We fit out windshield-setting cells for car plants, and I want our own vacuum suction-cup gripper for the robot's wrist. We'd build about 40 a year, each set up for one line's glass. When the model changes, the plant's maintenance people reset it with hand tools. It picks up the windshield, holds it while the robot runs the edge past the glue nozzle, finds the body's pillars and roof edge on both sides, and presses the glass home with up to 300 N. It must also tell the robot that glass is there.

The glass is about 1.3 m wide, 0.9 m high and 5 mm thick, curved to roughly 3.2 m radius, and weighs up to 15 kg. The robot turns it any way up and stops at 2 m/s². The glass must not fall if an emergency stop cuts the power or one hose comes off. The tool mustn't weigh more than 40 kg, and the middle of the glass can't sit more than 300 mm from the robot's flange, which is ISO 9409-1-125-6-M10 (80 mm pilot, 10 mm dowel). For the next glass, every cup needs at least 120 mm of fore-and-aft setting, 80 mm in height and 15 degrees of tilt each way from level. Sideways can be coarser. The robot's NW70 conduit brings one 8 mm air hose at 6 bar and one 9 mm cable with 24 V and the fieldbus. It can tug at its support with 100 N. The cell is indoors but dusty, so the electrics need sealing.

This is a middle-priced tool: no luxury, but a stopped line costs the customer more than the gripper does, so a worn cup has to be a quick swap. We're a machine shop with two fitters on assembly. At 40 a year there's no money for moulds or casting tools, and any other tooling has to pay for itself over many grippers.

# The design

**1. How hard the cups must pull**

The worst posture is glass on edge, held by friction alone. With a friction of 0.5, the cups need 15 kg × (9.81 + 2) / 0.5 = 354 N of total pull. A 125 mm flat NBR cup is rated at 380 N. I also use 380 N as the design load for every piece above a cup, far more than its share of the glass.

**2. Six cups in two triangles**

Four cups on two circuits would leave two after a hose comes off: 760 N, but in one line, about which the glass can swing. Six cups leave three, with 1140 N, a factor of 3.2. I put front left, front right and rear centre on one circuit, and the other three on the second. Each triangle surrounds the middle of the glass.

**3. Suction that survives a stop**

The robot brings one pressure hose, so vacuum is made on the tool. With one ejector, a lost cup hose would drop the glass, so there are two. Their suction valves are normally open and their blow-off valves normally closed, so cutting the valve supply leaves suction on. Check valves hold the vacuum for a while if the air itself fails or a pressure hose comes off.

A 930 mm manifold under the front rail distributes both circuits. Drilling two 8.8 mm bores that long is slow and wanders, so the bores come in an extruded profile.

**4. A frame with numbered places**

A welded frame would fix the booms' sideways places for good. Plain T-slot profile adjusts freely, but holds a boom's sideways place by friction. I choose 40 mm square rails with 17 mm holes every 45 mm: a boom returns to the same hole after service, and sideways setting may be coarse.

The frame is 1080 × 400 mm. An outer front cup hangs 356 mm beyond the wrist plate. Its 25 N share of the glass bends the rail by FL³/3EI = 0.04 mm, with about 14 cm⁴ left at a hole. End rails and a round tie bar close the frame.

**5. Booms that can be loaded at their tips**

Each boom is 25.4 mm 6061 bar, pressed into a collar. The collar's spigot enters a rail hole, its flats lie in the rail's channel, and an M12 bolt draws it home.

The weakest section is the 22 mm root around the M12 thread. With a rear clamp at the tip and its cup turned outward, 380 N acts 372 mm from the collar: 141 N m over 963 mm³, or 147 MPa. 6061-T6 yields at about 270 MPa.

**6. Two settings in one clamp**

Each cross clamp grips boom and upright in separate slit bores, each with its own M8 screw, so a fitter can set one without losing the other. At 15 N m a screw pulls about 9.4 kN. With a friction of 0.15 the boom's bore holds 2 × 0.15 × 9.4 kN × 12.7 mm = 36 N m. The cup can ask for 380 N × 74 mm = 28 N m.

Uprights are 19.05 mm tube, 262 mm long. The rear centre one is 150 mm, so that as set it ends 47 mm below the flange face. A long one would stand 65 mm above it.

**7. Cups that lie down on a curve**

A 22 mm ball between a socket and a cap lets each cup follow the glass. Two M6 screws close it with about 10 kN. With a friction of 0.1 that holds 2 × 0.1 × 10 kN × 11 mm = 22 N m, against 18 N m from a fully loaded cup 48 mm away. Both grips rest on an assumed friction and need a test. The pin is stainless 303, which stands up to dust and resetting. Its thread relief sees 161 MPa, against a yield of about 240 MPa. Tightening the pin adds tension there, so a torque that keeps the total below yield has to be worked out before release. Ribs inside the cup seat on the glass and carry the pressing force.

**8. A short stack at the wrist**

An 18 mm plate lies on the rails, located by two dowels, one in a slot that takes up the rails' spacing. A 55 mm adapter makes room for the conduit's clamp ring. Six M10 × 90 screws pass a 2 mm washer and 73 mm of plate and adapter, which leaves 15 mm in the robot's flange.

**9. Conduit, hoses and leads**

The ring carries a 25.4 mm tube with a saddle for the conduit holder. With the saddle at the tube's end, a 100 N tug gives 17 N m, or 23 MPa at the tube's seat. The conduit runs 119 mm off the tube, so the tug can also turn the saddle with 12 N m; its M8 screw holds 36 N m, as on a boom. A rubber insert in the conduit's mouth grips hose and cable, so nothing beyond it moves.

**10. Finding the body**

Each rear corner carries three laser sensors on clamped rods: pillar side, pillar height and roof edge. The pillar sensors sit about 675 mm from the centreline, outside the glass. Two ultrasonic sensors under the wrist plate report the glass.

With the two ejectors that makes ten devices, so I buy a ten-port fieldbus module. The load is 6 × 1 + 2 × 0.6 + 2 × 3 + 3 = 16 W, or 0.7 A. Sensors and valves have separate 2 A fuses.

**Making**

- Rails and manifold: 6063-T6, two extrusion dies. The rails use 2.8 m a tool, 112 m a year. Sawn, then routed, drilled and tapped.
- Booms, posts, collars, tie bar, spacers: turned 6061. Ball pins: turned stainless 303.
- Clamps, sockets, caps, cup holders, sensor mounts: milled 6061, with slits cut after the bores.
- Uprights and rods: drawn tube, cut and turned.
- Wrist plate, adapter, ring, saddle: milled or turned 6061.
- Box plate, covers, gaskets: laser cut.
- Bought: cups, ejectors, regulator, sensors, polycarbonate box, module, conduit end, fittings, screws.

**Assembly**

1. Press booms into collars and bolt them to the long rails while their inner sides are open.
2. Join the long rails with end rails and tie bar.
3. Hang the manifold and the sensor posts.
4. Fit adapter, ring, regulator and glass sensors to the wrist plate, and dowel it down.
5. Fit ejectors and box to their plate, wire the box, and screw the plate on.
6. Build each cup head on its upright, slide it into its clamp, and set it on a master glass.
7. Build the sensor rods.
8. Clamp the conduit's holder on the ring's tube, lay and tie hoses and leads, test for leaks, and bolt the tool to the robot.

Screws that touch plastic parts have a dry nylon patch, because liquid threadlocker cracks polycarbonate.

**Service**

A cup unscrews from below with a 6 mm hexagon key. Its O-ring stays in its groove.

**Check against the brief**

- 15 kg at 2 m/s², any way up: met, 2280 N against 354 N.
- One hose off: met for any cup or vacuum hose, 1140 N left. If the air fails or a pressure hose comes off, only the check valves hold the glass, for as long as leakage allows: not met. Before release each circuit needs a vacuum reservoir, shown by test to keep the glass up with the supply hose off until it has been set down. Their volume has to be worked out from the measured leakage and the time the robot takes to set the glass down, and then their place, fixing and ports. The model still lacks these reservoirs. Emergency stop: met, suction stays on.
- 300 N press: if only three cups carry it, 100 N on each asks 4.8 N m of its ball. To be tested.
- 40 kg: estimated at 33.5 kg without the reservoirs, to be weighed.
- Flange to middle of glass: met, 256 mm of 300 mm.
- Fore and aft: met, 147 mm at the shortest, for 120 mm. Height: met, 109 mm at the rear centre, for 80 mm. Tilt: met, about 21 degrees each way from level, for 15. Sideways: 45 mm steps.
- Reset with hand tools: met, 5 and 6 mm hexagon keys for clamps and balls, an 18 mm spanner for boom bolts.
- Pillar, roof and glass sensing: provided; accuracy to be tested.
- Edge past the glue nozzle: not shown. The nozzle's path has to be laid out against the sensors beside the glass.
- Flange, hose and cable: met, six M10 on 125 mm, 80 mm pilot, 10 mm dowel; the conduit's insert takes 8 and 9 mm. Conduit tug: met in the metal parts; the bought holder is to be tested.
- Sealing: the box is bought as IP65, but my cover plates and gaskets are to be tested. The sensors, ejectors and plugs outside it have no sealing class yet and must be ordered with one.
- Quick cup swap: to be tested.
- Price level, and whether the two extrusion dies pay for themselves: not costed; quotes must settle both before release.

**Trade-offs I accept**

- Clamps and balls hold by friction, so oil or a collision can shift a cup. The master glass restores it.
- Hoses are cut to the set position, so a large reset needs new ones.
- The box lid stands 37 mm above the flange face, and some uprights do too, so each robot's wrist movement needs checking.

design.py (build123d, millimetres) builds the pieces and their assembly, and ends with product, the parts list, where each made piece names the folder of its shop programs. Its other words: bodies: what moves as one, the first standing still; joins: how the copies of a body hold; joints: a tree, each at 0 in the pose drawn; stops: copies that meet at the end of a range; cables: drawn only; order: each copy with the way it comes from, and how far; show: about six seconds of the product at work; stands: false if it is held, hung or bolted down; mounted: what a wall, door or bench holds; prop: only held or worked on; hosted: borne by the machine named in part_of; part_of: the larger machine; carries: the load of its use; yearly: how many are made in a year; spec: the ratings, loads, sizes and flows of such a product; drives: what moves each axis; tools: tool points with their payload. Part 1 of 3:

FILE: design.py
"""Vacuum gripper with which a six-axis robot sets windshields: rail frame, six cup arms, two sensor clusters, junction box."""
import math
from collections import defaultdict, namedtuple

from build123d import *


# Common
LEAD = 0.5  # lead-in chamfer
PLAY = 0.1  # on the diameter of a pilot or a clamp's bore
SPIGOT_PLAY = 0.05  # on the adapter's two spigots, in bored seats
PRESS = 0.07  # interference on the diameter
BOND = 0.05  # play on the diameter of a seat that retaining compound fills
PIN_ROOM = 0.2  # a tube's cross hole is so much wider than its spring pin, for what the two jigs stray
DOWEL_FIT = 0.03  # a dowel's hole is reamed so much under where it is pressed, and over where it slides
SLIT = 1.5
PITCH_OF = {4: 0.7, 5: 0.8, 6: 1.0, 8: 1.25, 10: 1.5, 12: 1.75, 16: 2.0}
CORE = {4: 3.3, 5: 4.2, 6: 5.0, 8: 6.8, 10: 8.5, 12: 10.2, 16: 14.0}
CLEAR = {4: 4.5, 5: 5.5, 6: 6.6, 8: 9.0, 10: 11.0, 12: 13.0}
SINK = {6: 11.0, 8: 14.0, 10: 19.0}
M4_THREAD = 10.5
Pipe = namedtuple("Pipe", "d pitch core")
G18, G14 = Pipe(9.728, 0.907, 8.8), Pipe(13.157, 1.337, 11.8)  # ISO 228 G1/8 and G1/4

# Frame
FRAME_L, FRAME_W, FRAME_Z = 1080, 400, 256
RAIL, RAIL_R, CHANNEL, CHANNEL_DEEP = 40, 1, 27, 1.6
RAIL_BORE, VOID, VOID_AT = CORE[16], 6, 13.5
PITCH, HOLE, LONG_HOLES, END_HOLES = 45, 17, 23, 5
FLOOR = RAIL / 2 - CHANNEL_DEEP
TOP = FRAME_Z + RAIL / 2
RAIL_Y, END_X = (FRAME_W - RAIL) / 2, (LONG_HOLES - 1) / 2 * PITCH
CAP_T, BOLT_SEAT, BOLT_L = 3, 36, 65
LONG_L, END_L = FRAME_L - 2 * CAP_T, FRAME_W - 2 * RAIL
TONGUE, TONGUE_W, END_THREAD = 1.3, CHANNEL - 0.4, 32
TIE_X, TIE_PILOT, TIE_STUD = 3 * PITCH, 30, 30
TIE_HALF = RAIL_Y - FLOOR

# Manifold: two bores, each feeding a triangle of three cups
MANIFOLD_L, MANIFOLD_W, MANIFOLD_H, MANIFOLD_X, MANIFOLD_TOP = 930, 30, 39, 25, FRAME_Z - 25
BORE_A, BORE_B = -15, -31
SLOT_MOUTH, SLOT_LIP, SLOT_W, SLOT_DEEP = 8.2, 2.5, 16, 7.7
FLUTE, FLUTE_DEEP, FLUTE_AT = 2, 1.5, -4.5
PORT_THREAD, PORT_DRILL, PORT_DEEP, AIRWAY = 7.4, 8.7, 9, 6
FRONT_PORT = (PITCH - MANIFOLD_X, BORE_B)
BACK_PORTS = [(PITCH - MANIFOLD_X, BORE_A), (175, BORE_A), (150, BORE_B)]
HANGER_X, SPACER_D, SPACER_H = 8.5 * PITCH, 15.875, FRAME_Z - FLOOR - MANIFOLD_TOP

# Wrist plate and adapter; robot flange ISO 9409-1-125-6-M10
WRIST_W, WRIST_T, WRIST_R, RAIL_DOWEL, DOWEL_SLOT = 240, 18, 3, 8, 10
WRIST_SCREWS, WRIST_DOWEL, WRIST_SINK = (-1.5 * PITCH, -0.5 * PITCH, 1.5 * PITCH), 0.5 * PITCH, 8.5
WINDOW, WINDOW_R = [(100, 140), (20, 140), (100, 50)], 8
WINDOW_EDGE = 1  # chamfer on the underside, where hoses pass
FLANGE_D, FLANGE_PCD, FLANGE_PILOT, FLANGE_DOWEL, FLANGE_SCREWS = 160, 125, 80, 10, 6
ADAPTER_H, ADAPTER_NOSE, ADAPTER_BORE, ADAPTER_ROOM, ADAPTER_WEB = 55, 6, 64, 88, 15
SEAT_D, SEAT_DEEP, ADAPTER_FOOT = 100, 5, 4
FLANGE_WASHER = (10.5, 20, 2)  # ISO 7089, 300 HV: it leaves the screws 15 mm in the robot's flange
KEEP_ANGLES, KEEP_THREAD, DOWEL_ANGLE, DOWEL_DEEP = (30, 150, 210, 330), 20, 90, 14
WRIST_TOP = TOP + WRIST_T
REGULATOR_Y, REGULATOR_SIZE, REGULATOR_SCREWS, REGULATOR_PORTS = -123, (32, 42, 32), ((-8, -13), (-8, 13)), (-14, 0, 14)
PRESENCE_X, PRESENCE_SCREWS, PRESENCE_T = 98, 15, 16

# Booms and posts
BOOM_D, BOOM_FIT, BOOM_THREAD, BOOM_DRILL, DIMPLE = 25.4, 22, 26, 32, 17
FRONT_BOOM, REAR_BOOM, POST, BOOM_BOLT_L = 186, 346, 146, 60
COLLAR_D, COLLAR_L, COLLAR_FLOOR, COLLAR_SPIGOT, COLLAR_FLATS = 34, 14, 4, 8, CHANNEL - 0.4
POST_Y, POST_PILOT = 115, 9
POST_SCREW, POST_WASHER, POST_SEAT = 10, (10.5, 18, 1.6), RAIL_BORE / 2 + 5  # 5 mm of metal over the rail's core; the low head stays under the box plate

# Clamps: the bar runs along Y, the rod along Z
Clamp = namedtuple("Clamp", "bar rod offset bar_ring rod_ring width height screw bar_screw rod_screw lug seat")
ROD_D = 19.05
CROSS = Clamp(BOOM_D, ROD_D, 26, 37, 30, 24, 26, 8, 20.5, 17, 10, 8)
SMALL = Clamp(ROD_D, ROD_D, 23, 29, 27, 20, 20, 6, 15, 15, 8, 7)
BLEND, CORNER = 7, 3

# Upright and cup head, measured from the ball's centre
UPRIGHT_L, UPRIGHT_WALL, UPRIGHT_FIT = 262, 2.1, 18.5
SHORT_UPRIGHT_L = 150  # at the rear centre, under the robot's wrist
BALL_D, NECK_D, NECK_BLEND, BALL_FACE = 22, 10.5, 1.5, 10
JAW_W, JAW_SCREW, JAW_H, BRIM_W, BRIM_Z, BRIM_TOP = 13, 18.5, 18, 26, 12.5, 16
BELLY_R = 43  # the cap is deepest under the ball and slims toward its screws
BOSS_D, BOSS_TOP, BOSS_FLOOR, CROSS_PIN, CROSS_PIN_Z = 25, 28, 14, 4, 22  # pin
PIN_COLLAR, PIN_COLLAR_L, PIN_FLATS, PIN_THREAD, PIN_RELIEF, PIN_RELIEF_D = 15, 5, 13, 14, 2.15, 8.2
PIN_PITCH, PIN_CORE = 1.25, 8.8  # M10 fine
HOLDER_W, HOLDER_Y0, HOLDER_Y1, HOLDER_TOP, HOLDER_FOOT, CUP_Y = 30, 25, 63, 10, -25, 48
PIN_TAP, PIN_DRILL, STUD_TAP, STUD_DRILL = 16, 18, 14.2, 16.5

# Cup, a catalogue part, measured from its lip
CUP_D, CUP_H, LIP = 125, 21, 1.2
CUP_SKIRT = [(CUP_D / 2, LIP), (46, 7.5), (29, 15)]
CUP_CROWN, CUP_CROWN_D = 18.5, 54
CUP_ROOF, CUP_ROOF_D, LIP_LAND = 8, 64, 1.5
RIBS, RIB_W, RIB_FROM, RIB_TO, RIB_Z = 12, 3, 14, 40, 4.5  # 4 mm of stroke takes up the glass's tolerance
INSERT_HUB, INSERT_DISC, INSERT_Z, INSERT_T, INSERT_KEY = 24, 44, 12, 3, 6
STUD_L, STUD_RELIEF, STUD_RELIEF_D = 12, 2.15, 11.2  # ISO 1179 G1/4 stud
SEAL_ID, SEAL_CORD, SEAL_GROOVE, SEAL_DEEP = 15, 2, (15.2, 20.4), 1.5  # the O-ring is stretched into a groove in the stud's shoulder, and stays there

# Windshield, and the arms as they are set to it
GLASS_R, GLASS_T, GLASS_CROWN = 3200, 5, (0, 165, FRAME_Z - 158.5)
GLASS_FOOT, GLASS_HEAD, GLASS_CHIN, GLASS_BROW, GLASS_CORNER = (650, -254), (545, 485), -430, 460, 50
Arm = namedtuple("Arm", "name station row side reach heading inward swing")  # inward, swing: how far its clamp goes on the boom
ARMS = [
    Arm("front left", -10, -1, -1, 311, 0, 81.5, (-180, 84)),
    Arm("front centre", 1, -1, -1, 364, 0, 139.5, (-180, 180)),
    Arm("front right", 10, -1, 1, 311, 0, 84.5, (-84, 180)),
    Arm("rear left", -9, 1, -1, 355, 165, 130.5, (-180, 19)),
    Arm("rear centre", 1, 1, -1, 355, 180, 130.5, (-180, 180)),
    Arm("rear right", 9, 1, 1, 355, 195, 130.5, (-19, 180)),
]
NOD, ROLL, SWING = {-1: (-20, 32), 1: (-27, 24)}, 120, 25  # of a cup on its ball, from where it lies on the glass; the nod by row
TIE_SHARE = 0.55

# Sensor clusters
SHORT_ROD, SIDE_ROD, LONG_ROD = 100, 200, 370
CLUSTER_Z, CLUSTER_X, SIDE_Y, SIDE_DIP, SIDE_TAIL, HEIGHT_Y, ROOF_Y, ROD_TAIL = FRAME_Z - 133, 560, 275, 35, 53, 320, 475, 20
HEIGHT_LEAN, ROOF_LEAN = 25, 25  # the height beam leans out, past the glass's side onto the pillar; the roof beam leans in, onto the roof behind the glass
MOUNT_W, MOUNT_L, MOUNT_T, MOUNT_PINCH, MOUNT_SEAT, MOUNT_HOLES, MOUNT_PITCH = 28, 48, 26, 15, 9, -17, 16
SENSOR_T, SENSOR_L, SENSOR_BACK, SENSOR_FRONT, SENSOR_PLUG = 18, 44, 22, -18, 13
CLUSTER_TRAVEL = {  # (slide, turn) of each left clamp from where it is set, until something meets or it is off its rod; the right ones turn the other way
    "post": ((-50, 88.5), (-17.5, 164)), "arm": ((-40.5, 33), (-35, 180)), "spar": ((-109.5, 115), (-92, 180)), "side clamp": ((-109.5, 13), (-92, 180)),
    "side rod": ((-102.5, 63), (-180, 180)), "height mount": ((-13, 119), (-180, 180)), "roof clamp": ((-119, 95), (-180, 180)), "roof rod": ((-24.5, 30), (-55, 22)),
}
STUB_L, PLUG_D, PLUG_L, PLUG_ON = 10, 14.5, 30, 8  # IEC 61076-2-101 M12 x 1

# Junction box
DECK_X0, DECK_X1, DECK_T, DECK_R = 222, 497, 4.76, 2
DECK_SCREWS = (5.5 * PITCH, 10.5 * PITCH)
DECK_SLOT, DECK_SLOT_Y, HANGER_HOLE, GROMMET_T = (140, 18), 145, 12, 1.5
BOX_X, BOX_Y, BOX_L, BOX_W, BOX_H, LID_H, BOX_R = 368, -9, 200, 190, 85, 20, 6
BOX_WALL, BOX_FEET, LID_SCREWS, LID_POST, SEAL_WASHER = 3, (78, 72), (91, 86), 12, 0.8
DECK_TOP = TOP + DECK_T
COVER_L, COVER_H, COVER_T, COVER_Z, COVER_SCREWS, COVER_PAD = 168, 64, 4.76, 44, 76, 4
PORT_L, PORT_H, GASKET_W, GASKET_T, GASKET_SEAT = 128, 40, 5, 2, 1.4
REAR_GLANDS, LEFT_GLANDS, SOCKET_AT, SOCKET_HOLE = (-52.5, -31.5, -10.5, 10.5, 31.5, 52.5), (-45, -24, -3, 18), 48, 20
DIN_L, DIN_W, DIN_H, DIN_Z, DIN_SCREWS = 176, 35, 7.5, 9, 75  # EN 60715 top-hat rail
MODULE_L, MODULE_W, MODULE_H, TERMINAL_W, TERMINAL_L, TERMINAL_H = 120, 104, 50, 8, 60, 42
MODULE_X, MODULE_INLETS, MODULE_BUS = -13, (32, 41, 50), (-40, -30)
END_STOP_W, END_STOP_L, END_STOP_H = 8, 46, 12  # low, so that the module's left ports stay free
TERMINALS = ("Earth terminal", "Return terminal", "Fuse terminal", "Fuse terminal")  # in a row on the module's right, where it has no ports
TERMINAL_XS = [MODULE_X + MODULE_L / 2 + (k + 0.5) * TERMINAL_W for k in range(len(TERMINALS))]
END_STOP_XS = (MODULE_X - (MODULE_L + END_STOP_W) / 2, TERMINAL_XS[-1] + (TERMINAL_W + END_STOP_W) / 2)
EJECTOR_X, EJECTOR_YS, EJECTOR_SIZE, EJECTOR_SCREWS, EJECTOR_PORTS = 368, (-52, 34), (120, 76, 22), ((-45, -14), (45, 14)), 25
EJECTOR_GRIP = 15.8  # under the heads of its screws
BANJO_D, BANJO_H, BANJO_THREAD, BANJO_Z, BANJO_OUT, NIPPLE_L, HOSE, LEAD_D = 14, 19, 5.5, 9, 24, 19, 8, 4.5

# Conduit bracket, measured along its tube
DRESS_Z, DRESS_ANGLE, DRESS_ROLL = FRAME_Z + 75, -55, -30
RING_D, RING_H, RING_GAP, EAR_AT, EAR_END, EAR_T = 196, 32, 1.5, 108, 118, 14
NOSE_W, NOSE_END, NOSE_FLOOR, RING_BLEND = 38, 118, 92, 9
TUBE_WALL, TUBE_FIT, TUBE_END, SADDLE_AT = 2.1, 25, 300, 236
SADDLE_D, SADDLE_T, SADDLE_TOP, SADDLE_NECK, SADDLE_FOOT, SADDLE_FOOT_W, SADDLE_PINCH, SADDLE_SCREWS = 58, 30, 32, 38, 32, 50, 23, 10
SADDLE_SEAT = 23  # the pinch screw's head stands out of the foot
SADDLE_THREAD, BRACKET_SINK, EAR_SEAT = 13, 6.5, 13.5
TUBE_PIN, TUBE_PIN_AT = 6, 105
RING_SWING, SADDLE_TRAVEL = (-2, 15), ((-13.5, 79), (-16.5, 44))
BRACKET_L, BRACKET_W, BRACKET_T, BRACKET_SHIFT, BRACKET_ROWS, BRACKET_HOLES = 120, 76, 12, 2, 27, (-42, -15, 12, 39)
HOOP_AT, HOOP_D, HOOP_W, HOOP_RISE = BRACKET_HOLES[2], 146, 44, 72
FOOT_L, FOOT_W, FOOT_T, FOOT_SCREWS, FOOT_NUT, FOOT_NUT_H = 104, BRACKET_W, 3, BRACKET_HOLES[::3], 14, 6.5
SLEEVE_D, SLEEVE_L, CONDUIT_D, CONDUIT_CORE, CONDUIT_BORE = 90, 128, 82, 73, 68
CONDUIT_BEND, CONDUIT_R, CONDUIT_RIB, BENT_RIBS, STRAIGHT_RIBS, SLEEVE_MOUTH = 31, 100, 7, 7, 11, 42
SEAM_ANGLE, SEAM_W, SLEEVE_CLIPS = -20, 1, (-106, -42, 34)
STAR_D, STAR_L, STAR_SQUEEZE, STAR_HOSE, STAR_CABLE, SUPPLY_D = 76, 20, 1, (-7, 27), (-7, 11), 9  # rubber insert in the sleeve's mouth that grips hose and cable

UP, DOWN = (Align.CENTER, Align.CENTER, Align.MIN), (Align.CENTER, Align.CENTER, Align.MAX)
X, Y, Z = Vector(1, 0, 0), Vector(0, 1, 0), Vector(0, 0, 1)
BOTH = (-1, 1)


def facing(origin, way):
    """A face at origin that looks along way."""
    return Location(Plane(origin, z_dir=way))


def polar(radius, angle, z=0):
    return Vector(radius * math.cos(math.radians(angle)), radius * math.sin(math.radians(angle)), z)


def hole(*steps, mouth=LEAD, point=False):
    """Sinks a hole of (diameter, depth) steps under the current locations, with a lead-in and the drill's point."""
    for d, depth in steps:
        Cylinder(d / 2, depth, align=DOWN, mode=Mode.SUBTRACT)
    if mouth:
        Cone(steps[0][0] / 2, steps[0][0] / 2 + mouth, mouth, align=DOWN, mode=Mode.SUBTRACT)
    if point:
        with Locations((0, 0, -depth)):
            Cone(0, d / 2, d / 2 / math.tan(math.radians(59)), align=DOWN, mode=Mode.SUBTRACT)


def tapped(size, depth):
    """A blind metric thread, drilled three pitches deeper."""
    hole((size, depth), (CORE[size], depth + 3 * PITCH_OF[size]), mouth=0.3, point=True)


def half_section(points):
    """The (radius, z) outline of a turned piece."""
    with BuildSketch(Plane.XZ) as section:
        with BuildLine():
            Polyline(*points, close=True)
        make_face()
    return section.sketch


def inside_corners(sketch, radius):
    """The corners of a sketch that lie on the circle of that radius about its origin."""
    return [v for v in sketch.vertices() if abs(math.hypot(v.X, v.Y) - radius) < 1e-3 and abs(v.Y) > 1e-3]


# ---------------------------------------------------------------- frame


def rail_section():
    with BuildSketch() as section:
        RectangleRounded(RAIL, RAIL, RAIL_R)
        with PolarLocations(RAIL / 2, 4):
            Rectangle(2 * CHANNEL_DEEP, CHANNEL, mode=Mode.SUBTRACT)
        Circle(RAIL_BORE / 2, mode=Mode.SUBTRACT)
        with GridLocations(2 * VOID_AT, 2 * VOID_AT, 2, 2):
            Circle(VOID / 2, mode=Mode.SUBTRACT)
    return section.sketch


def stations(count):
    return [(k - (count - 1) / 2) * PITCH for k in range(count)]


def make_long_rail():
    with BuildPart() as rail:
        extrude(Plane.YZ * rail_section(), LONG_L / 2, both=True)
        with Locations(*[facing((x, side * FLOOR, 0), side * Y) for x in stations(LONG_HOLES) for side in BOTH]):
            hole((HOLE, FLOOR))
        with Locations(*[facing((side * END_X, -RAIL / 2, 0), -Y) for side in BOTH]):
            hole((BOLT_SEAT, CHANNEL_DEEP), mouth=0)
        with Locations(*[(x, 0, FLOOR) for x in WRIST_SCREWS]):
            hole((8, FLOOR), mouth=0.3)
        with Locations((WRIST_DOWEL, 0, FLOOR)):
            hole((RAIL_DOWEL - DOWEL_FIT, FLOOR), mouth=0.3)
        with Locations(*[(side * x, 0, FLOOR) for x in DECK_SCREWS for side in BOTH]):
            hole((6, FLOOR), mouth=0.3)
        with Locations(*[(side * HANGER_X, 0, FLOOR) for side in BOTH]):
            hole((CLEAR[6], RAIL), mouth=0.3)
    return rail.part


def make_end_rail():
    with BuildPart() as rail:
        extrude(Plane.YZ * rail_section(), END_L / 2 + TONGUE, both=True)
        with Locations(*[(end * (END_L / 2 + TONGUE), 0, side * (TONGUE_W + RAIL) / 2) for end in BOTH for side in BOTH]):
            Box(2 * TONGUE, RAIL, RAIL, mode=Mode.SUBTRACT)
        with Locations(*[facing((x, side * FLOOR, 0), side * Y) for x in stations(END_HOLES) for side in BOTH]):
            hole((HOLE, FLOOR))
        with Locations(*[facing((end * (END_L / 2 + TONGUE), 0, 0), end * X) for end in BOTH]):
            hole((16, END_THREAD))
        with Locations((POST_Y, 0, FLOOR)):
            hole((SINK[POST_SCREW], FLOOR - POST_SEAT), (CLEAR[POST_SCREW], RAIL))
        with Locations(facing((POST_Y, 0, -FLOOR), -Z)):
            hole((HOLE, POST_PILOT))
    return rail.part


def tie_bar_outline():
    """From the tip of a stud to the bar's shoulder."""
    tip, step, pilot = TIE_HALF + TIE_PILOT + TIE_STUD, TIE_HALF + TIE_PILOT, (HOLE - PLAY) / 2
    return [(5, tip), (6, tip - 1), (6, step), (pilot - 1, step), (pilot, step - 1), (pilot, TIE_HALF), (BOOM_D / 2 - LEAD, TIE_HALF), (BOOM_D / 2, TIE_HALF - LEAD)]


def make_tie_bar():
    end = tie_bar_outline()
    with BuildPart() as bar:
        revolve(half_section([(0, end[0][1]), *end, *[(r, -z) for r, z in end[::-1]], (0, -end[0][1])]), Axis.Z)
    return bar.part


def manifold_section():
    with BuildSketch() as section:
        with Locations((0, -MANIFOLD_H / 2)):
            RectangleRounded(MANIFOLD_W, MANIFOLD_H, 1.5)
        Rectangle(SLOT_MOUTH, 2 * SLOT_DEEP, mode=Mode.SUBTRACT)
        with Locations((0, -(SLOT_LIP + SLOT_DEEP) / 2)):
            Rectangle(SLOT_W, SLOT_DEEP - SLOT_LIP, mode=Mode.SUBTRACT)
        with Locations(*[(side * MANIFOLD_W / 2, FLUTE_AT) for side in BOTH]):
            Rectangle(2 * FLUTE_DEEP, FLUTE, mode=Mode.SUBTRACT)
        with Locations((0, BORE_A), (0, BORE_B)):
            Circle(G18.core / 2, mode=Mode.SUBTRACT)
    return section.sketch


def make_manifold():
    with BuildPart() as manifold:
        extrude(Plane.YZ * manifold_section(), MANIFOLD_L / 2, both=True)
        with Locations(*[facing((end * MANIFOLD_L / 2, 0, z), end * X) for end in BOTH for z in (BORE_A, BORE_B)]):
            hole((G18.d, PORT_THREAD), mouth=0.3)
        with Locations(*[facing((x, side * MANIFOLD_W / 2, z), side * Y) for side, ports in ((-1, [FRONT_PORT]), (1, BACK_PORTS)) for x, z in ports]):
            hole((G18.d, PORT_THREAD), (PORT_DRILL, PORT_DEEP), mouth=0.3, point=True)
            hole((AIRWAY, MANIFOLD_W / 2), mouth=0)
    return manifold.part


def make_spacer():
    with BuildPart() as spacer:
        Cylinder(SPACER_D / 2, SPACER_H, align=UP)
        chamfer(spacer.edges().filter_by(GeomType.CIRCLE), 0.3)
        Hole(CLEAR[6] / 2)
    return spacer.part


# ---------------------------------------------------------------- wrist


def window(sx, sy):
    with BuildSketch() as opening:
        with BuildLine():
            Polyline(*[(sx * x, sy * y) for x, y in WINDOW[:: sx * sy]], close=True)
        make_face()
        fillet(opening.vertices(), WINDOW_R)
    return opening.sketch


def on_both_rails(xs):
    """Places on the front rail, and on the rear rail, which is the same piece turned round."""
    return [(-row * x, row * RAIL_Y) for row in BOTH for x in xs]


FLANGE_HOLES = [polar(FLANGE_PCD / 2, k * 360 / FLANGE_SCREWS) for k in range(FLANGE_SCREWS)]
KEEP_HOLES = [polar(FLANGE_PCD / 2, angle) for angle in KEEP_ANGLES]
ROBOT_DOWEL, PLATE_DOWEL = polar(FLANGE_PCD / 2, DOWEL_ANGLE), polar(FLANGE_PCD / 2, -DOWEL_ANGLE)
FRONT_DOWEL, REAR_DOWEL = on_both_rails([WRIST_DOWEL])
REGULATOR_HOLES = [(x, REGULATOR_Y + y) for x, y in REGULATOR_SCREWS]
PRESENCE_HOLES = [(sx * PRESENCE_X, sy * PRESENCE_SCREWS) for sx in BOTH for sy in BOTH]


def wrist_outline():
    with BuildSketch() as outline:
        RectangleRounded(WRIST_W, FRAME_W, WRIST_R)
    return outline.sketch


def dowel_slot():
    """It takes up what the rails' spacing strays."""
    with BuildSketch() as slot:
        with Locations(REAR_DOWEL):
            SlotOverall(DOWEL_SLOT, RAIL_DOWEL + DOWEL_FIT, rotation=90)
    return slot.sketch


def make_wrist_plate():
    with BuildPart() as plate:
        with BuildSketch():
            add(wrist_outline())
            add([window(sx, sy) for sx in BOTH for sy in BOTH], mode=Mode.SUBTRACT)
        extrude(amount=WRIST_T)
        chamfer(plate.edges().group_by(Axis.Z)[-1], LEAD)
        chamfer([edge for wire in plate.faces().sort_by(Axis.Z)[0].inner_wires() for edge in wire.edges()], WINDOW_EDGE)
        extrude(dowel_slot(), WRIST_T, mode=Mode.SUBTRACT)
        with Locations((0, 0, WRIST_T)):
            hole((SEAT_D, SEAT_DEEP), (ADAPTER_ROOM, WRIST_T))
            with Locations(*FLANGE_HOLES):
                hole((CLEAR[10], WRIST_T), mouth=0.3)
            with Locations(*KEEP_HOLES):
                hole((CLEAR[8], WRIST_T), mouth=0.3)
            with Locations(PLATE_DOWEL):
                hole((FLANGE_DOWEL + DOWEL_FIT, WRIST_T), mouth=0.3)
            with Locations(*on_both_rails(WRIST_SCREWS)):
                hole((SINK[8], WRIST_SINK), (CLEAR[8], WRIST_T), mouth=0.3)
            with Locations(FRONT_DOWEL):
                hole((RAIL_DOWEL + DOWEL_FIT, WRIST_T), mouth=0.3)
            with Locations(*REGULATOR_HOLES):
                tapped(4, M4_THREAD)
        with Locations(*[facing((x, y, 0), -Z) for x, y in PRESENCE_HOLES]):
            tapped(4, M4_THREAD)
    return plate.part


def adapter_outline():
    """From the foot that sits in the wrist plate to the nose that enters the robot's flange."""
    foot, rim, nose, top = (SEAT_D - SPIGOT_PLAY) / 2, FLANGE_D / 2, (FLANGE_PILOT - SPIGOT_PLAY) / 2, ADAPTER_H + ADAPTER_NOSE
    return [(foot - 1, -ADAPTER_FOOT), (foot, 1 - ADAPTER_FOOT), (foot, 0), (rim - 1, 0), (rim, 1), (rim, ADAPTER_H - 1), (rim - 1, ADAPTER_H), (nose, ADAPTER_H), (nose, top - 1), (nose - 1, top)]


def make_flange_adapter():
    top = ADAPTER_H + ADAPTER_NOSE
    with BuildPart() as adapter:
        revolve(half_section([(0, -ADAPTER_FOOT), *adapter_outline(), (0, top)]), Axis.Z)
        with Locations(facing((0, 0, -ADAPTER_FOOT), -Z)):
            hole((ADAPTER_ROOM, ADAPTER_FOOT + ADAPTER_H - ADAPTER_WEB), (ADAPTER_BORE, ADAPTER_FOOT + top))
        with Locations(*[facing(at, -Z) for at in FLANGE_HOLES]):
            hole((CLEAR[10], ADAPTER_H), mouth=0.3)
        with Locations(*[facing(at, -Z) for at in KEEP_HOLES]):
            tapped(8, KEEP_THREAD)
        with Locations(facing(PLATE_DOWEL, -Z), facing(ROBOT_DOWEL + ADAPTER_H * Z, Z)):
            hole((FLANGE_DOWEL - DOWEL_FIT, DOWEL_DEEP + 1), (FLANGE_DOWEL - 0.3, DOWEL_DEEP + 3), mouth=0.3, point=True)
    return adapter.part


# ---------------------------------------------------------------- booms and clamps


def collar_outline():
    """From the spigot's tip to the front face."""
    spigot, rim = (HOLE - PLAY) / 2, COLLAR_D / 2
    return [(spigot - LEAD, -COLLAR_SPIGOT), (spigot, LEAD - COLLAR_SPIGOT), (spigot, 0), (rim - LEAD, 0), (rim, LEAD), (rim, COLLAR_L - 1), (rim - 1, COLLAR_L)]


def make_boom_collar():
    with BuildPart() as collar:
        revolve(half_section([(0, -COLLAR_SPIGOT), *collar_outline(), (0, COLLAR_L)]), Axis.Z)
        Box(COLLAR_D + 2, COLLAR_FLATS, 4 * COLLAR_L, mode=Mode.INTERSECT)
        with Locations((0, 0, COLLAR_L)):
            hole((BOOM_FIT, COLLAR_L - COLLAR_FLOOR), (CLEAR[12], COLLAR_L + COLLAR_SPIGOT))
    return collar.part


def fitted_end(seat, length, d):
    """The end of a bar or tube, turned to diameter seat, from z = 0."""
    r = seat / 2
    return [(r - LEAD, 0), (r, 1), (r, length + LEAD), (d / 2, length + 3 * LEAD)]


def make_boom(length, screw=12):
    with BuildPart() as boom:
        revolve(half_section([(0, 0), *fitted_end(BOOM_FIT + PRESS, COLLAR_L - COLLAR_FLOOR, BOOM_D), (BOOM_D / 2, length - 1), (BOOM_D / 2 - 1, length), (0, length)]), Axis.Z)
        with Locations(facing((0, 0, 0), -Z)):
            hole((screw, BOOM_THREAD), (CORE[screw], BOOM_DRILL), mouth=0.3, point=True)
        with Locations((0, 0, length)):
            Cone(0, DIMPLE / 2, DIMPLE / 2 / math.tan(math.radians(59)), align=DOWN, mode=Mode.SUBTRACT)
    return boom.part


def make_front_boom():
    return make_boom(FRONT_BOOM)


def make_rear_boom():
    return make_boom(REAR_BOOM)


def make_post():
    return make_boom(POST, POST_SCREW)


def clamp_ends(c):
    return -c.bar_screw - c.lug, c.offset + c.rod_screw + c.lug


def clamp_face(c):
    """Seen along the bar."""
    left, right = clamp_ends(c)
    with BuildSketch() as face:
        with Locations(((left + right) / 2, 0)):
            RectangleRounded(right - left, c.height, CORNER)
        with Locations((right, 0)):
            Rectangle(c.height, 2 * c.height, mode=Mode.SUBTRACT)
        with Locations((right - c.height / 2, 0)):
            Circle(c.height / 2)
        Circle(c.bar_ring / 2)
        fillet(inside_corners(face, c.bar_ring / 2), BLEND)
    return face.sketch


def clamp_plan(c):
    """Seen along the rod, about its axis."""
    with BuildSketch() as plan:
        Rectangle(6 * c.offset, c.width)
        Circle(c.rod_ring / 2)
        fillet(inside_corners(plan, c.rod_ring / 2), BLEND)
    return plan.sketch


def make_clamp(c):
    left, right = clamp_ends(c)
    with BuildPart() as clamp:
        extrude(Plane.XZ * clamp_face(c), c.rod_ring, both=True)
        extrude(Pos(c.offset, 0) * clamp_plan(c), c.bar_ring, both=True, mode=Mode.INTERSECT)
        with Locations(*[facing((0, side * c.width / 2, 0), side * Y) for side in BOTH]):
            hole((c.bar + PLAY, c.width / 2))
        with Locations(*[facing((c.offset, 0, side * c.height / 2), side * Z) for side in BOTH]):
            hole((c.rod + PLAY, c.height / 2))
        for seat in (facing((-c.bar_screw, 0, c.bar_ring / 2), Z), facing((c.offset + c.rod_screw, -c.bar_ring / 2, 0), -Y)):
            with Locations(seat):
                hole((SINK[c.screw], c.bar_ring / 2 - c.seat), (CLEAR[c.screw], c.bar_ring / 2), (c.screw, c.bar_ring), mouth=0)
        with Locations((left / 2, 0, 0)):
            Box(-left, c.rod_ring, SLIT, mode=Mode.SUBTRACT)
        with Locations(((c.offset + right) / 2, 0, 0)):
            Box(right - c.offset, SLIT, c.height, mode=Mode.SUBTRACT)
    return clamp.part


def make_cross_clamp():
    return make_clamp(CROSS)


def make_rod_clamp():
    return make_clamp(SMALL)


# ---------------------------------------------------------------- cup heads


def make_upright(length=UPRIGHT_L):
    r, bore = ROD_D / 2, ROD_D / 2 - UPRIGHT_WALL
    with BuildPart() as tube:
        revolve(half_section([(bore, 0), *fitted_end(UPRIGHT_FIT - BOND, BOSS_TOP - BOSS_FLOOR, ROD_D), (r, length - LEAD), (r - LEAD, length), (bore, length)]), Axis.Z)
        with Locations(facing((0, 0, CROSS_PIN_Z - BOSS_FLOOR), Y)):
            Cylinder((CROSS_PIN + PIN_ROOM) / 2, 2 * ROD_D, mode=Mode.SUBTRACT)
    return tube.part


def make_short_upright():
    return make_upright(SHORT_UPRIGHT_L)


def jaw_outline():
    with BuildSketch() as jaw:
        SlotCenterToCenter(2 * JAW_SCREW, JAW_W)
    return jaw.sketch


def brim_outline():
    """The oval flange between the boss and the two screws."""
    boss, ear = BRIM_W / 2, JAW_W / 2
    lean = math.degrees(math.acos((boss - ear) / JAW_SCREW))
    a, b = polar(boss, lean), polar(ear, lean) + JAW_SCREW * X
    with BuildSketch() as brim:
        with BuildLine():
            for turn in BOTH:
                ThreePointArc((turn * b.X, -turn * b.Y), (turn * (JAW_SCREW + ear), 0), turn * b)
                Line(turn * b, turn * a)
                ThreePointArc(turn * a, (0, turn * boss), (-turn * a.X, turn * a.Y))
                Line((-turn * a.X, turn * a.Y), (-turn * b.X, turn * b.Y))
        make_face()
    return brim.sketch


def make_ball_socket():
    with BuildPart() as socket:
        extrude(Pos(0, 0, SLIT / 2) * brim_outline(), BRIM_TOP - SLIT / 2)
        with GridLocations(0, JAW_W + BRIM_W, 1, 2):
            Box(4 * JAW_SCREW, BRIM_W, BRIM_Z, align=UP, mode=Mode.SUBTRACT)
        with Locations((0, 0, BRIM_TOP)):
            Cylinder(BOSS_D / 2, BOSS_TOP - BRIM_TOP, align=UP)
            with GridLocations(2 * JAW_SCREW, 0, 2, 1):
                hole((CLEAR[6], BRIM_TOP), mouth=0)
        Sphere(BALL_D / 2, rotation=(90, 0, 0), mode=Mode.SUBTRACT)
        with Locations((0, 0, BOSS_TOP)):
            hole((UPRIGHT_FIT, BOSS_TOP - BOSS_FLOOR))
        with Locations(facing((0, BOSS_D / 2, CROSS_PIN_Z), Y)):
            hole((CROSS_PIN, BOSS_D + 1))
    return socket.part


def make_socket_cap():
    with BuildPart() as cap:
        extrude(Pos(0, 0, -JAW_H) * jaw_outline(), JAW_H - SLIT / 2)
        with Locations(facing((0, 0, BELLY_R - JAW_H), Y)):
            Cylinder(BELLY_R, 2 * JAW_W, mode=Mode.INTERSECT)
        Sphere(BALL_D / 2, rotation=(90, 0, 0), mode=Mode.SUBTRACT)
        with Locations(*[(side * JAW_SCREW, 0, -SLIT / 2) for side in BOTH]):
            hole((6, JAW_H), mouth=0.3)
    return cap.part


def ball_pin_shank():
    """From the neck's root to the tip of the thread."""
    collar, tip = HOLDER_Y0 - PIN_COLLAR_L, HOLDER_Y0 + PIN_THREAD
    return [(NECK_D / 2, collar - (PIN_COLLAR - NECK_D) / 2), (PIN_COLLAR / 2, collar), (PIN_COLLAR / 2, HOLDER_Y0), (PIN_RELIEF_D / 2, HOLDER_Y0), (PIN_RELIEF_D / 2, HOLDER_Y0 + PIN_RELIEF), (5, HOLDER_Y0 + PIN_RELIEF), (5, tip - 1), (4, tip)]


BALL_END, BALL_NECK = -math.sqrt(BALL_D**2 - BALL_FACE**2) / 2, math.sqrt(BALL_D**2 - NECK_D**2) / 2


def make_ball_pin():
    with BuildPart() as pin:
        with BuildSketch(Plane.XZ) as section:
            with BuildLine():
                ThreePointArc((BALL_FACE / 2, BALL_END), (BALL_D / 2, 0), (NECK_D / 2, BALL_NECK))
                Polyline((NECK_D / 2, BALL_NECK), *ball_pin_shank(), (0, HOLDER_Y0 + PIN_THREAD), (0, BALL_END), (BALL_FACE / 2, BALL_END))
            make_face()
            fillet([v for v in section.vertices() if abs(v.Y - BALL_NECK) < 1e-3], NECK_BLEND)
        revolve(axis=Axis.Z)
        with Locations(*[(side * (PIN_FLATS + PIN_COLLAR) / 2, 0, HOLDER_Y0) for side in BOTH]):
            Box(PIN_COLLAR, PIN_COLLAR, 3 * PIN_COLLAR_L, mode=Mode.SUBTRACT)
    return pin.part


def holder_outline():
    with BuildSketch() as outline:
        with Locations((0, (HOLDER_Y0 + HOLDER_Y1) / 2)):
            RectangleRounded(HOLDER_W, HOLDER_Y1 - HOLDER_Y0, 6)
    return outline.sketch


def make_cup_holder():
    with BuildPart() as holder:
        extrude(Pos(0, 0, HOLDER_FOOT) * holder_outline(), HOLDER_TOP - HOLDER_FOOT)
        chamfer(holder.edges().group_by(Axis.Z)[-1], 1)
        with Locations(facing((0, CUP_Y, HOLDER_FOOT), -Z)):
            hole((G14.d, STUD_TAP), (G14.core, STUD_DRILL), mouth=0.3)
            hole((AIRWAY, AIRWAY / 2 - HOLDER_FOOT), mouth=0, point=True)
        with Locations(facing((HOLDER_W / 2, CUP_Y, 0), X)):
            hole((G18.d, PORT_THREAD), (PORT_DRILL, PORT_DEEP), mouth=0.3)
            hole((AIRWAY - 1, HOLDER_W / 2), mouth=0)
        with Locations(facing((0, HOLDER_Y0, 0), -Y)):
            hole((10, PIN_TAP), (PIN_CORE, PIN_DRILL), mouth=0.3)
    return holder.part


# ---------------------------------------------------------------- sensor rods


def make_rod(length):
    with BuildPart() as rod:
        Cylinder(ROD_D / 2, length, align=UP)
        chamfer(rod.edges().filter_by(GeomType.CIRCLE), LEAD)
        Hole(ROD_D / 2 - UPRIGHT_WALL)
    return rod.part


def make_short_rod():
    return make_rod(SHORT_ROD)


def make_side_rod():
    return make_rod(SIDE_ROD)


def make_long_rod():
    return make_rod(LONG_ROD)


def mount_outline():
    with BuildSketch() as outline:
        RectangleRounded(MOUNT_W, MOUNT_L, CORNER)
    return outline.sketch


def make_sensor_mount():
    with BuildPart() as mount:
        extrude(mount_outline(), MOUNT_T / 2, both=True)
        with Locations(*[facing((0, 0, side * MOUNT_T / 2), side * Z) for side in BOTH]):
            hole((ROD_D + PLAY, MOUNT_T / 2))
        with Locations(facing((MOUNT_W / 2, MOUNT_PINCH, 0), X)):
            hole((SINK[6], MOUNT_W / 2 - MOUNT_SEAT), (CLEAR[6], MOUNT_W / 2), (6, MOUNT_W), mouth=0)
        with Locations(*[facing((MOUNT_W / 2, MOUNT_HOLES, side * MOUNT_PITCH / 2), X) for side in BOTH]):
            tapped(4, M4_THREAD)
        with Locations((0, MOUNT_L / 4, 0)):
            Box(SLIT, MOUNT_L / 2, MOUNT_T, mode=Mode.SUBTRACT)
    return mount.part


# ---------------------------------------------------------------- box plate, gland plates and gaskets

DECK_HOLES = [(x, row * RAIL_Y) for row in BOTH for x in DECK_SCREWS]
BOX_HOLES = [(BOX_X + sx * BOX_FEET[0], BOX_Y + sy * BOX_FEET[1]) for sx in BOTH for sy in BOTH]
EJECTOR_HOLES = [(EJECTOR_X + dx, y + dy) for y in EJECTOR_YS for dx, dy in EJECTOR_SCREWS]


def deck_blank():
    with BuildSketch() as blank:
        with Locations(((DECK_X0 + DECK_X1) / 2, 0)):
            RectangleRounded(DECK_X1 - DECK_X0, FRAME_W, DECK_R)
        with Locations(*DECK_HOLES):
            Circle(CLEAR[6] / 2, mode=Mode.SUBTRACT)
        with Locations((HANGER_X, -RAIL_Y)):
            Circle(HANGER_HOLE / 2, mode=Mode.SUBTRACT)
        with Locations((BOX_X, DECK_SLOT_Y)):
            SlotOverall(*DECK_SLOT, mode=Mode.SUBTRACT)
    return blank.sketch


def make_box_plate():
    with BuildPart() as plate:
        extrude(deck_blank(), DECK_T)
        with Locations(*BOX_HOLES, *EJECTOR_HOLES):  # M4
            Hole(4 / 2)
    return plate.part


def cover_blank():
    with BuildSketch() as blank:
        RectangleRounded(COVER_L, COVER_H, CORNER)
        with GridLocations(2 * COVER_SCREWS, 0, 2, 1):
            Circle(CLEAR[5] / 2, mode=Mode.SUBTRACT)
    return blank.sketch


def make_cover(threads=()):
    """threads: (x, diameter) of the tapped holes for glands and socket."""
    with BuildPart() as cover:
        extrude(cover_blank(), COVER_T)
        for x, d in threads:
            with Locations((x, 0, COVER_T)):
                Hole(d / 2)
    return cover.part


REAR_THREADS = [(x, 12) for x in REAR_GLANDS]
LEFT_THREADS = [*[(x, 12) for x in LEFT_GLANDS], (SOCKET_AT, SOCKET_HOLE)]


def make_blank_plate():
    return make_cover()


def make_gland_plate():
    return make_cover(REAR_THREADS)


def make_socket_plate():
    return make_cover(LEFT_THREADS)


def band(length, width, across, radius):
    with BuildSketch() as ring:
        RectangleRounded(length + 2 * across, width + 2 * across, radius + across)
        RectangleRounded(length, width, radius, mode=Mode.SUBTRACT)
    return ring.sketch


PLATE_GASKET = (PORT_L + 3, PORT_H + 3, GASKET_W, 3)
LID_GASKET = (BOX_L - 16, BOX_W - 16, GASKET_W, 22)


def make_plate_gasket():
    with BuildPart() as gasket:
        extrude(band(*PLATE_GASKET), GASKET_T)
    return gasket.part


def make_lid_gasket():
    with BuildPart() as gasket:
        extrude(band(*LID_GASKET), GASKET_T)
    return gasket.part


# ---------------------------------------------------------------- conduit bracket


def ring_outline(nose):
    """Half of the ring that grips the adapter, on the +X side of its split."""
    with BuildSketch() as half:
        Circle(RING_D / 2)
        Rectangle(2 * (RING_GAP + EAR_T), 2 * EAR_END)
        if nose:
            Rectangle(NOSE_END, NOSE_W, align=(Align.MIN, Align.CENTER))
        fillet(inside_corners(half, RING_D / 2), RING_BLEND)
        Circle((FLANGE_D + PLAY) / 2, mode=Mode.SUBTRACT)
        with Locations((RING_GAP, 0)):
            Rectangle(2 * RING_D, 2 * RING_D, align=(Align.MIN, Align.CENTER), mode=Mode.INTERSECT)
    return half.sketch


def make_front_ring():
    with BuildPart() as ring:
        extrude(ring_outline(True), RING_H / 2, both=True)
        with Locations(facing((NOSE_END, 0, 0), X)):
            hole((TUBE_FIT, NOSE_END - NOSE_FLOOR))
        with Locations(*[facing((RING_GAP, side * EAR_AT, 0), -X) for side in BOTH]):
            hole((8, 2 * EAR_T), mouth=0.3)
        with Locations((TUBE_PIN_AT, 0, RING_H / 2)):
            hole((TUBE_PIN, RING_H))
    return ring.part


def make_rear_ring():
    with BuildPart() as ring:
        extrude(ring_outline(False), RING_H / 2, both=True)
        with Locations(*[facing((NOSE_END, side * EAR_AT, 0), X) for side in BOTH]):
            hole((SINK[8], NOSE_END - EAR_SEAT), (CLEAR[8], NOSE_END), mouth=0)
    return ring.part


def make_bracket_tube():
    r, bore, length = BOOM_D / 2, BOOM_D / 2 - TUBE_WALL, TUBE_END - NOSE_FLOOR
    with BuildPart() as tube:
        revolve(half_section([(bore, 0), *fitted_end(TUBE_FIT - BOND, NOSE_END - NOSE_FLOOR, BOOM_D), (r, length - LEAD), (r - LEAD, length), (bore, length)]), Axis.Z)
        with Locations(facing((0, 0, TUBE_PIN_AT - NOSE_FLOOR), Y)):
            Cylinder((TUBE_PIN + PIN_ROOM) / 2, 2 * BOOM_D, mode=Mode.SUBTRACT)
    return tube.part


def saddle_outline():
    with BuildSketch() as outline:
        Circle(SADDLE_D / 2)
        Rectangle(SADDLE_NECK, SADDLE_TOP, align=(Align.CENTER, Align.MIN))
        Rectangle(SADDLE_FOOT_W, SADDLE_FOOT, align=(Align.CENTER, Align.MAX))
        fillet(inside_corners(outline, SADDLE_D / 2), RING_BLEND)
    return outline.sketch


def make_saddle():
    with BuildPart() as saddle:
        extrude(saddle_outline(), SADDLE_T / 2, both=True)
        with Locations(*[facing((0, 0, side * SADDLE_T / 2), side * Z) for side in BOTH]):
            hole((BOOM_D + PLAY, SADDLE_T / 2))
        with Locations(facing((-SADDLE_D / 2, -SADDLE_PINCH, 0), -X)):
            hole((SINK[8], SADDLE_D / 2 - SADDLE_SEAT), (CLEAR[8], SADDLE_D / 2), (8, SADDLE_D), mouth=0)
        with Locations(*[facing((side * SADDLE_SCREWS, SADDLE_TOP, 0), Y) for side in BOTH]):
            tapped(6, SADDLE_THREAD)
        with Locations((0, -SADDLE_FOOT / 2, 0)):
            Box(SLIT, SADDLE_FOOT, SADDLE_T, mode=Mode.SUBTRACT)
    return saddle.part


def bracket_outline():
    with BuildSketch() as outline:
        with Locations((BRACKET_SHIFT, 0)):
            RectangleRounded(BRACKET_L, BRACKET_W, 6)
    return outline.sketch


def make_conduit_bracket():
    with BuildPart() as bracket:
        extrude(bracket_outline(), BRACKET_T)
        chamfer(bracket.edges().group_by(Axis.Z)[-1], 1)
        with Locations(*[(x, side * BRACKET_ROWS, BRACKET_T) for x in BRACKET_HOLES for side in BOTH]):
            hole((CLEAR[8], BRACKET_T))
        with Locations(*[(side * SADDLE_SCREWS, 0, BRACKET_T) for side in BOTH]):
            hole((SINK[6], BRACKET_SINK), (CLEAR[6], BRACKET_T), mouth=0.3)
    return bracket.part


# ---------------------------------------------------------------- standard parts

HEAD = {4: (7, 3), 5: (8.5, 4), 6: (10, 5), 8: (13, 6), 10: (16, 8)}  # ISO 4762 head and key


def hexagon(flats, z=0):
    with BuildSketch(Plane.XY.offset(z)) as shape:
        RegularPolygon(flats / 2, 6, major_radius=False)
    return shape.sketch


def shank(d, length):
    return [(0, -length), (d / 2 - LEAD, -length), (d / 2, LEAD - length)]


def make_cap_screw(d, length):
    head, key = HEAD[d]
    with BuildPart() as screw:
        revolve(half_section([*shank(d, length), (d / 2, 0), (head / 2, 0), (head / 2, 0.9 * d), (head / 2 - 0.1 * d, d), (0, d)]), Axis.Z)
        extrude(hexagon(key, 0.45 * d), d, mode=Mode.SUBTRACT)
    return screw.part


def make_button_screw(d, length):
    head, key = {4: (7.6, 2.5), 5: (9.5, 3), 10: (17.5, 6)}[d]  # ISO 7380
    dome = [(1, 0), (1, 0.08), (0.9, 0.22), (0.68, 0.42), (0.42, 0.55), (0, 0.55)]
    with BuildPart() as screw:
        revolve(half_section([*shank(d, length), (d / 2, 0), *[(r * head / 2, z * d) for r, z in dome]]), Axis.Z)
        extrude(hexagon(key, 0.22 * d), d, mode=Mode.SUBTRACT)
    return screw.part


def flanged_hexagon(flats, flange, height):
    """The head of a DIN 6921 bolt, or the outside of a DIN 6923 nut."""
    revolve(half_section([(0, 0), (flange / 2, 0), (flange / 2, 0.15 * height), (0.54 * flats, 0.3 * height), (0, 0.3 * height)]), Axis.Z)
    extrude(hexagon(flats, 1), height - 1)
    revolve(half_section([(0.48 * flats, height), (0.62 * flats, height), (0.62 * flats, height - 0.08 * flats)]), Axis.Z, mode=Mode.SUBTRACT)


def make_corner_bolt():
    with BuildPart() as bolt:
        flanged_hexagon(24, 35, 15)
        revolve(half_section([*shank(16, BOLT_L), (8, 0), (0, 0)]), Axis.Z)
    return bolt.part


def make_boom_bolt():
    with BuildPart() as bolt:
        flanged_hexagon(18, 26, 11.5)
        revolve(half_section([*shank(12, BOOM_BOLT_L), (6, 0), (0, 0)]), Axis.Z)
    return bolt.part


def make_tie_bar_nut():
    with BuildPart() as nut:
        flanged_hexagon(18, 26, 12)
        Hole(6)
    return nut.part


def make_washer(bore, outside, thick):
    with BuildPart() as washer:
        Cylinder(outside / 2, thick, align=UP)
        Hole(bore / 2)
    return washer.part


def make_grommet():
    length, width = DECK_SLOT
    with BuildPart() as grommet:
        with BuildSketch(Plane.XY.offset(-GROMMET_T)):
            SlotOverall(length + 4, width + 4)
            SlotOverall(length - 2 * GROMMET_T, width - 2 * GROMMET_T, mode=Mode.SUBTRACT)
        extrude(amount=DECK_T + 2 * GROMMET_T)
        with BuildSketch():
            Rectangle(2 * length, 2 * width)
            SlotOverall(length, width, mode=Mode.SUBTRACT)
        extrude(amount=DECK_T, mode=Mode.SUBTRACT)
    return grommet.part


def make_dowel(d, length):
    with BuildPart() as dowel:
        Cylinder(d / 2, length, align=UP)
        chamfer(dowel.edges().filter_by(GeomType.CIRCLE), 0.1 * d)
    return dowel.part


def make_spring_pin(d, length):
    # ISO 8752; it is 0.4 to 0.7 over its hole until it is driven in, and is drawn as it sits
    r, bore = d / 2 + 0.02, 0.3 * d
    with BuildPart() as pin:
        revolve(half_section([(bore, 0), (0.44 * d, 0), (r, 0.2 * d), (r, length - 0.2 * d), (0.44 * d, length), (bore, length)]), Axis.Z)
        Box(d, 0.1 * d, length, align=(Align.MIN, Align.CENTER, Align.MIN), mode=Mode.SUBTRACT)
    return pin.part


def insert_section():
    hub, disc, stud, tip = INSERT_HUB / 2, INSERT_DISC / 2, G14.d / 2, CUP_H + STUD_L
    return half_section([(0, CUP_ROOF), (hub, CUP_ROOF), (hub, INSERT_Z), (disc, INSERT_Z), (disc, INSERT_Z + INSERT_T), (hub, INSERT_Z + INSERT_T), (hub, CUP_H), (STUD_RELIEF_D / 2, CUP_H), (STUD_RELIEF_D / 2, CUP_H + STUD_RELIEF), (stud, CUP_H + STUD_RELIEF), (stud, tip - 1), (stud - 1, tip), (0, tip)])


def make_cup_insert():
    with BuildPart() as insert:
        revolve(insert_section(), Axis.Z)
        with BuildSketch():  # the air passage, which takes a hexagon key
            RegularPolygon(INSERT_KEY / 2, 6, major_radius=False)
            Circle(INSERT_KEY / 2 + 0.1)
        extrude(amount=CUP_H + STUD_L, mode=Mode.SUBTRACT)
        with BuildSketch(Plane.XY.offset(CUP_H)):
            Circle(SEAL_GROOVE[1] / 2)
            Circle(SEAL_GROOVE[0] / 2, mode=Mode.SUBTRACT)
        extrude(amount=-SEAL_DEEP, mode=Mode.SUBTRACT)
    return insert.part


def make_cup():
    """As it lies on the glass before the vacuum draws it down."""
    with BuildPart() as cup:
        with BuildSketch(Plane.XZ):
            with BuildLine():
                ThreePointArc(*CUP_SKIRT)
                Polyline(CUP_SKIRT[-1], (CUP_CROWN_D / 2, CUP_CROWN), (0, CUP_CROWN), (0, CUP_ROOF), (CUP_ROOF_D / 2, CUP_ROOF), (CUP_D / 2 - LIP_LAND, 0), (CUP_D / 2, 0), CUP_SKIRT[0])
            make_face()
        revolve(axis=Axis.Z)
        with BuildSketch(Plane.XY.offset(RIB_Z)):  # ribs, which seat on the glass once the vacuum has drawn the lip flat
            with PolarLocations((RIB_FROM + RIB_TO) / 2, RIBS):
                SlotOverall(RIB_TO - RIB_FROM, RIB_W)
        extrude(amount=CUP_ROOF - RIB_Z + 0.2)
        revolve(insert_section(), Axis.Z, mode=Mode.SUBTRACT)
    return cup.part


def make_cup_seal():
    with BuildPart() as ring:
        Torus((SEAL_ID + SEAL_CORD) / 2, SEAL_CORD / 2)
    return ring.part


def make_slot_nut():
    with BuildPart() as nut:
        Box(18, SLOT_W - 0.6, 4.2, align=DOWN)
        Box(18, SLOT_MOUTH - 0.3, 2, align=UP)
        Cylinder(3, 12, mode=Mode.SUBTRACT)
    return nut.part


def finned_plug(bore):
    """The hollow shank of a cap; its fins are 0.5 larger until they are driven in"""
    r = bore / 2
    fins = [point for z in (-2.5, -5.5, -8.5) for point in ((r - 1, z), (r + 0.02, z), (r + 0.02, z - 1), (r - 1, z - 2))]
    return half_section([(r - 2.5, 0), (r - 1, 0), *fins, (r - 1, -12), (r - 2.5, -12)])


def make_rail_cap():
    with BuildPart() as cap:
        with BuildSketch():
            RectangleRounded(RAIL, RAIL, RAIL_R)
            with PolarLocations(RAIL / 2, 4):
                Rectangle(2 * CHANNEL_DEEP, CHANNEL, mode=Mode.SUBTRACT)
        extrude(amount=CAP_T)
        revolve(finned_plug(RAIL_BORE), Axis.Z)
    return cap.part


def make_tube_cap():
    with BuildPart() as cap:
        Cylinder(BOOM_D / 2, CAP_T, align=UP)
        fillet(cap.edges().group_by(Axis.Z)[-1], 1.5)
        revolve(finned_plug(BOOM_D - 2 * TUBE_WALL), Axis.Z)
    return cap.part

def make_banjo():
    # The ring swivels on its hollow screw; both are drawn as one
    with BuildPart() as banjo:
        revolve(half_section([*shank(G18.d, BANJO_THREAD), (G18.d / 2, 0), (BANJO_D / 2, 0), (BANJO_D / 2, BANJO_H - 3), (BANJO_D / 2 - 1, BANJO_H - 3), (BANJO_D / 2 - 1, BANJO_H), (0, BANJO_H)]), Axis.Z)
        with Locations(facing((0, 0, BANJO_Z), X)):
            Cylinder(6.3, BANJO_OUT - 3, align=UP)
            Cylinder(5.2, BANJO_OUT, align=UP)
        with Locations(facing((BANJO_OUT, 0, BANJO_Z), X)):
            hole((HOSE, 12), (5, BANJO_OUT), mouth=0)
        with Locations(facing((0, 0, -BANJO_THREAD), -Z)):
            hole((AIRWAY, BANJO_THREAD + BANJO_Z + 3), mouth=0)
        extrude(hexagon(5, BANJO_H - 4), 4, mode=Mode.SUBTRACT)
    return banjo.part


def make_hose_fitting():
    with BuildPart() as fitting:
        revolve(half_section([*shank(G18.d, BANJO_THREAD), (G18.d / 2, 0), (6.3, 0), (6.3, NIPPLE_L - 3), (5.2, NIPPLE_L - 3), (5.2, NIPPLE_L), (0, NIPPLE_L)]), Axis.Z)
        extrude(hexagon(13, 1), 7)
        with Locations((0, 0, NIPPLE_L)):
            hole((HOSE, 12), (AIRWAY, NIPPLE_L + BANJO_THREAD), mouth=0)
    return fitting.part


def stub():
    """The M12 socket of a device, on the current locations."""
    Cylinder(6, STUB_L, align=UP)
    with Locations((0, 0, STUB_L)):
        hole((8.3, 6), mouth=0)


def collet():
    """A push-in port for 8 mm hose, on the current locations."""
    Cylinder(6.5, 6, align=UP)
    with Locations((0, 0, 6)):
        hole((HOSE, 14), mouth=0)


def make_plug():
    # Its coupling nut turns on the keyed body; both are drawn as one
    with BuildPart() as plug:
        revolve(half_section([(6, -PLUG_ON), (PLUG_D / 2, -PLUG_ON), (PLUG_D / 2, 2), (6.2, 2), (6.2, 3), (PLUG_D / 2, 3), (PLUG_D / 2 - 0.5, 14), (4, PLUG_L - PLUG_ON), (LEAD_D / 2, PLUG_L - PLUG_ON), (LEAD_D / 2, -5.5), (4, -5.5), (4, 0), (6, 0)]), Axis.Z)
    return plug.part


def make_sensor(looks):
    """A laser sensor that looks out of its side (-Y) or its end (-Z)."""
    middle = Vector(SENSOR_T / 2, (SENSOR_BACK + SENSOR_FRONT) / 2, 0)
    with BuildPart() as sensor:
        with Locations(middle):
            Box(SENSOR_T, SENSOR_BACK - SENSOR_FRONT, SENSOR_L)
        fillet(sensor.edges().filter_by(Axis.X), CORNER)
        with Locations(facing((SENSOR_T / 2, SENSOR_PLUG, SENSOR_L / 2), Z)):
            stub()
        reach, along = ((SENSOR_BACK - SENSOR_FRONT) / 2, Z) if looks.Y else (SENSOR_L / 2, Y)
        with Locations(*[facing(middle + looks * reach + along * 8 * side, looks) for side in BOTH]):
            hole((11, 1), mouth=0)
        with Locations(*[facing((SENSOR_T, 0, side * MOUNT_PITCH / 2), X) for side in BOTH]):
            hole((CLEAR[4], SENSOR_T), mouth=0)
    return sensor.part


def make_glass_sensor():
    with BuildPart() as sensor:
        Box(28, 44, PRESENCE_T, align=DOWN)
        fillet(sensor.edges().filter_by(Axis.Z), CORNER)
        with Locations(facing((0, 22, -PRESENCE_T / 2), Y)):
            stub()
        with Locations(facing((0, 0, -PRESENCE_T), -Z)):
            hole((16, 1), mouth=0)
        with GridLocations(0, 2 * PRESENCE_SCREWS, 1, 2):
            hole((CLEAR[4], PRESENCE_T), mouth=0)
    return sensor.part


def make_ejector():
    length, width, thick = EJECTOR_SIZE
    with BuildPart() as ejector:
        Box(length, width, thick, align=DOWN)
        fillet(ejector.edges().filter_by(Axis.Z), CORNER)
        with Locations(*[facing((-length / 2, y, -thick / 2), -X) for y in (-EJECTOR_PORTS, 0)]):
            collet()
        with Locations(facing((-length / 2, EJECTOR_PORTS, -thick / 2), -X)):
            stub()
        with Locations(facing((length / 2, -EJECTOR_PORTS + 5, -thick / 2), X)):  # silencer
            Cylinder(9, 26, align=UP)
        with Locations(facing((15, 10, -thick), -Z)):  # display of the vacuum switch
            Box(24, 24, 2, mode=Mode.SUBTRACT)
        with Locations(*[facing((x, y, -thick), -Z) for x, y in EJECTOR_SCREWS]):
            hole((7.6, thick - EJECTOR_GRIP), (CLEAR[4], thick), mouth=0)
    return ejector.part


def make_regulator():
    width, length, height = REGULATOR_SIZE
    with BuildPart() as regulator:
        Box(width, length, height, align=UP)
        fillet(regulator.edges().filter_by(Axis.Y), 2)
        with Locations(facing((0, -length / 2, height / 2 + 1), -Y)):
            Cylinder(14, 4, align=UP)
            Cylinder(9, 10, align=UP)
            with Locations((0, 0, 10)):
                Cylinder(12, 20, align=UP)
                with PolarLocations(12.6, 10):
                    Cylinder(1.6, 20, align=UP, mode=Mode.SUBTRACT)
        with Locations(*[facing((width / 2, y, height / 2), X) for y in REGULATOR_PORTS]):
            collet()
        with Locations(*[(x, y, height) for x, y in REGULATOR_SCREWS]):
            hole((7.6, 5), (CLEAR[4], height), mouth=0)
    return regulator.part


WALLS = {name: Location(Plane(way * (reach + COVER_PAD) + COVER_Z * Z, x_dir=Z.cross(way), z_dir=way)) for name, way, reach in (("front", -Y, BOX_W / 2), ("right", X, BOX_L / 2), ("rear", Y, BOX_W / 2), ("left", -X, BOX_L / 2))}
LID_HOLES = [(sx * (LID_SCREWS[0] + 2), sy * (LID_SCREWS[1] + 2)) for sx in BOTH for sy in BOTH]


def groove(length, width, across, radius):
    """The seat of a gasket, half a millimetre wider each way."""
    return band(length - 1, width - 1, across + 1, radius - 0.5)
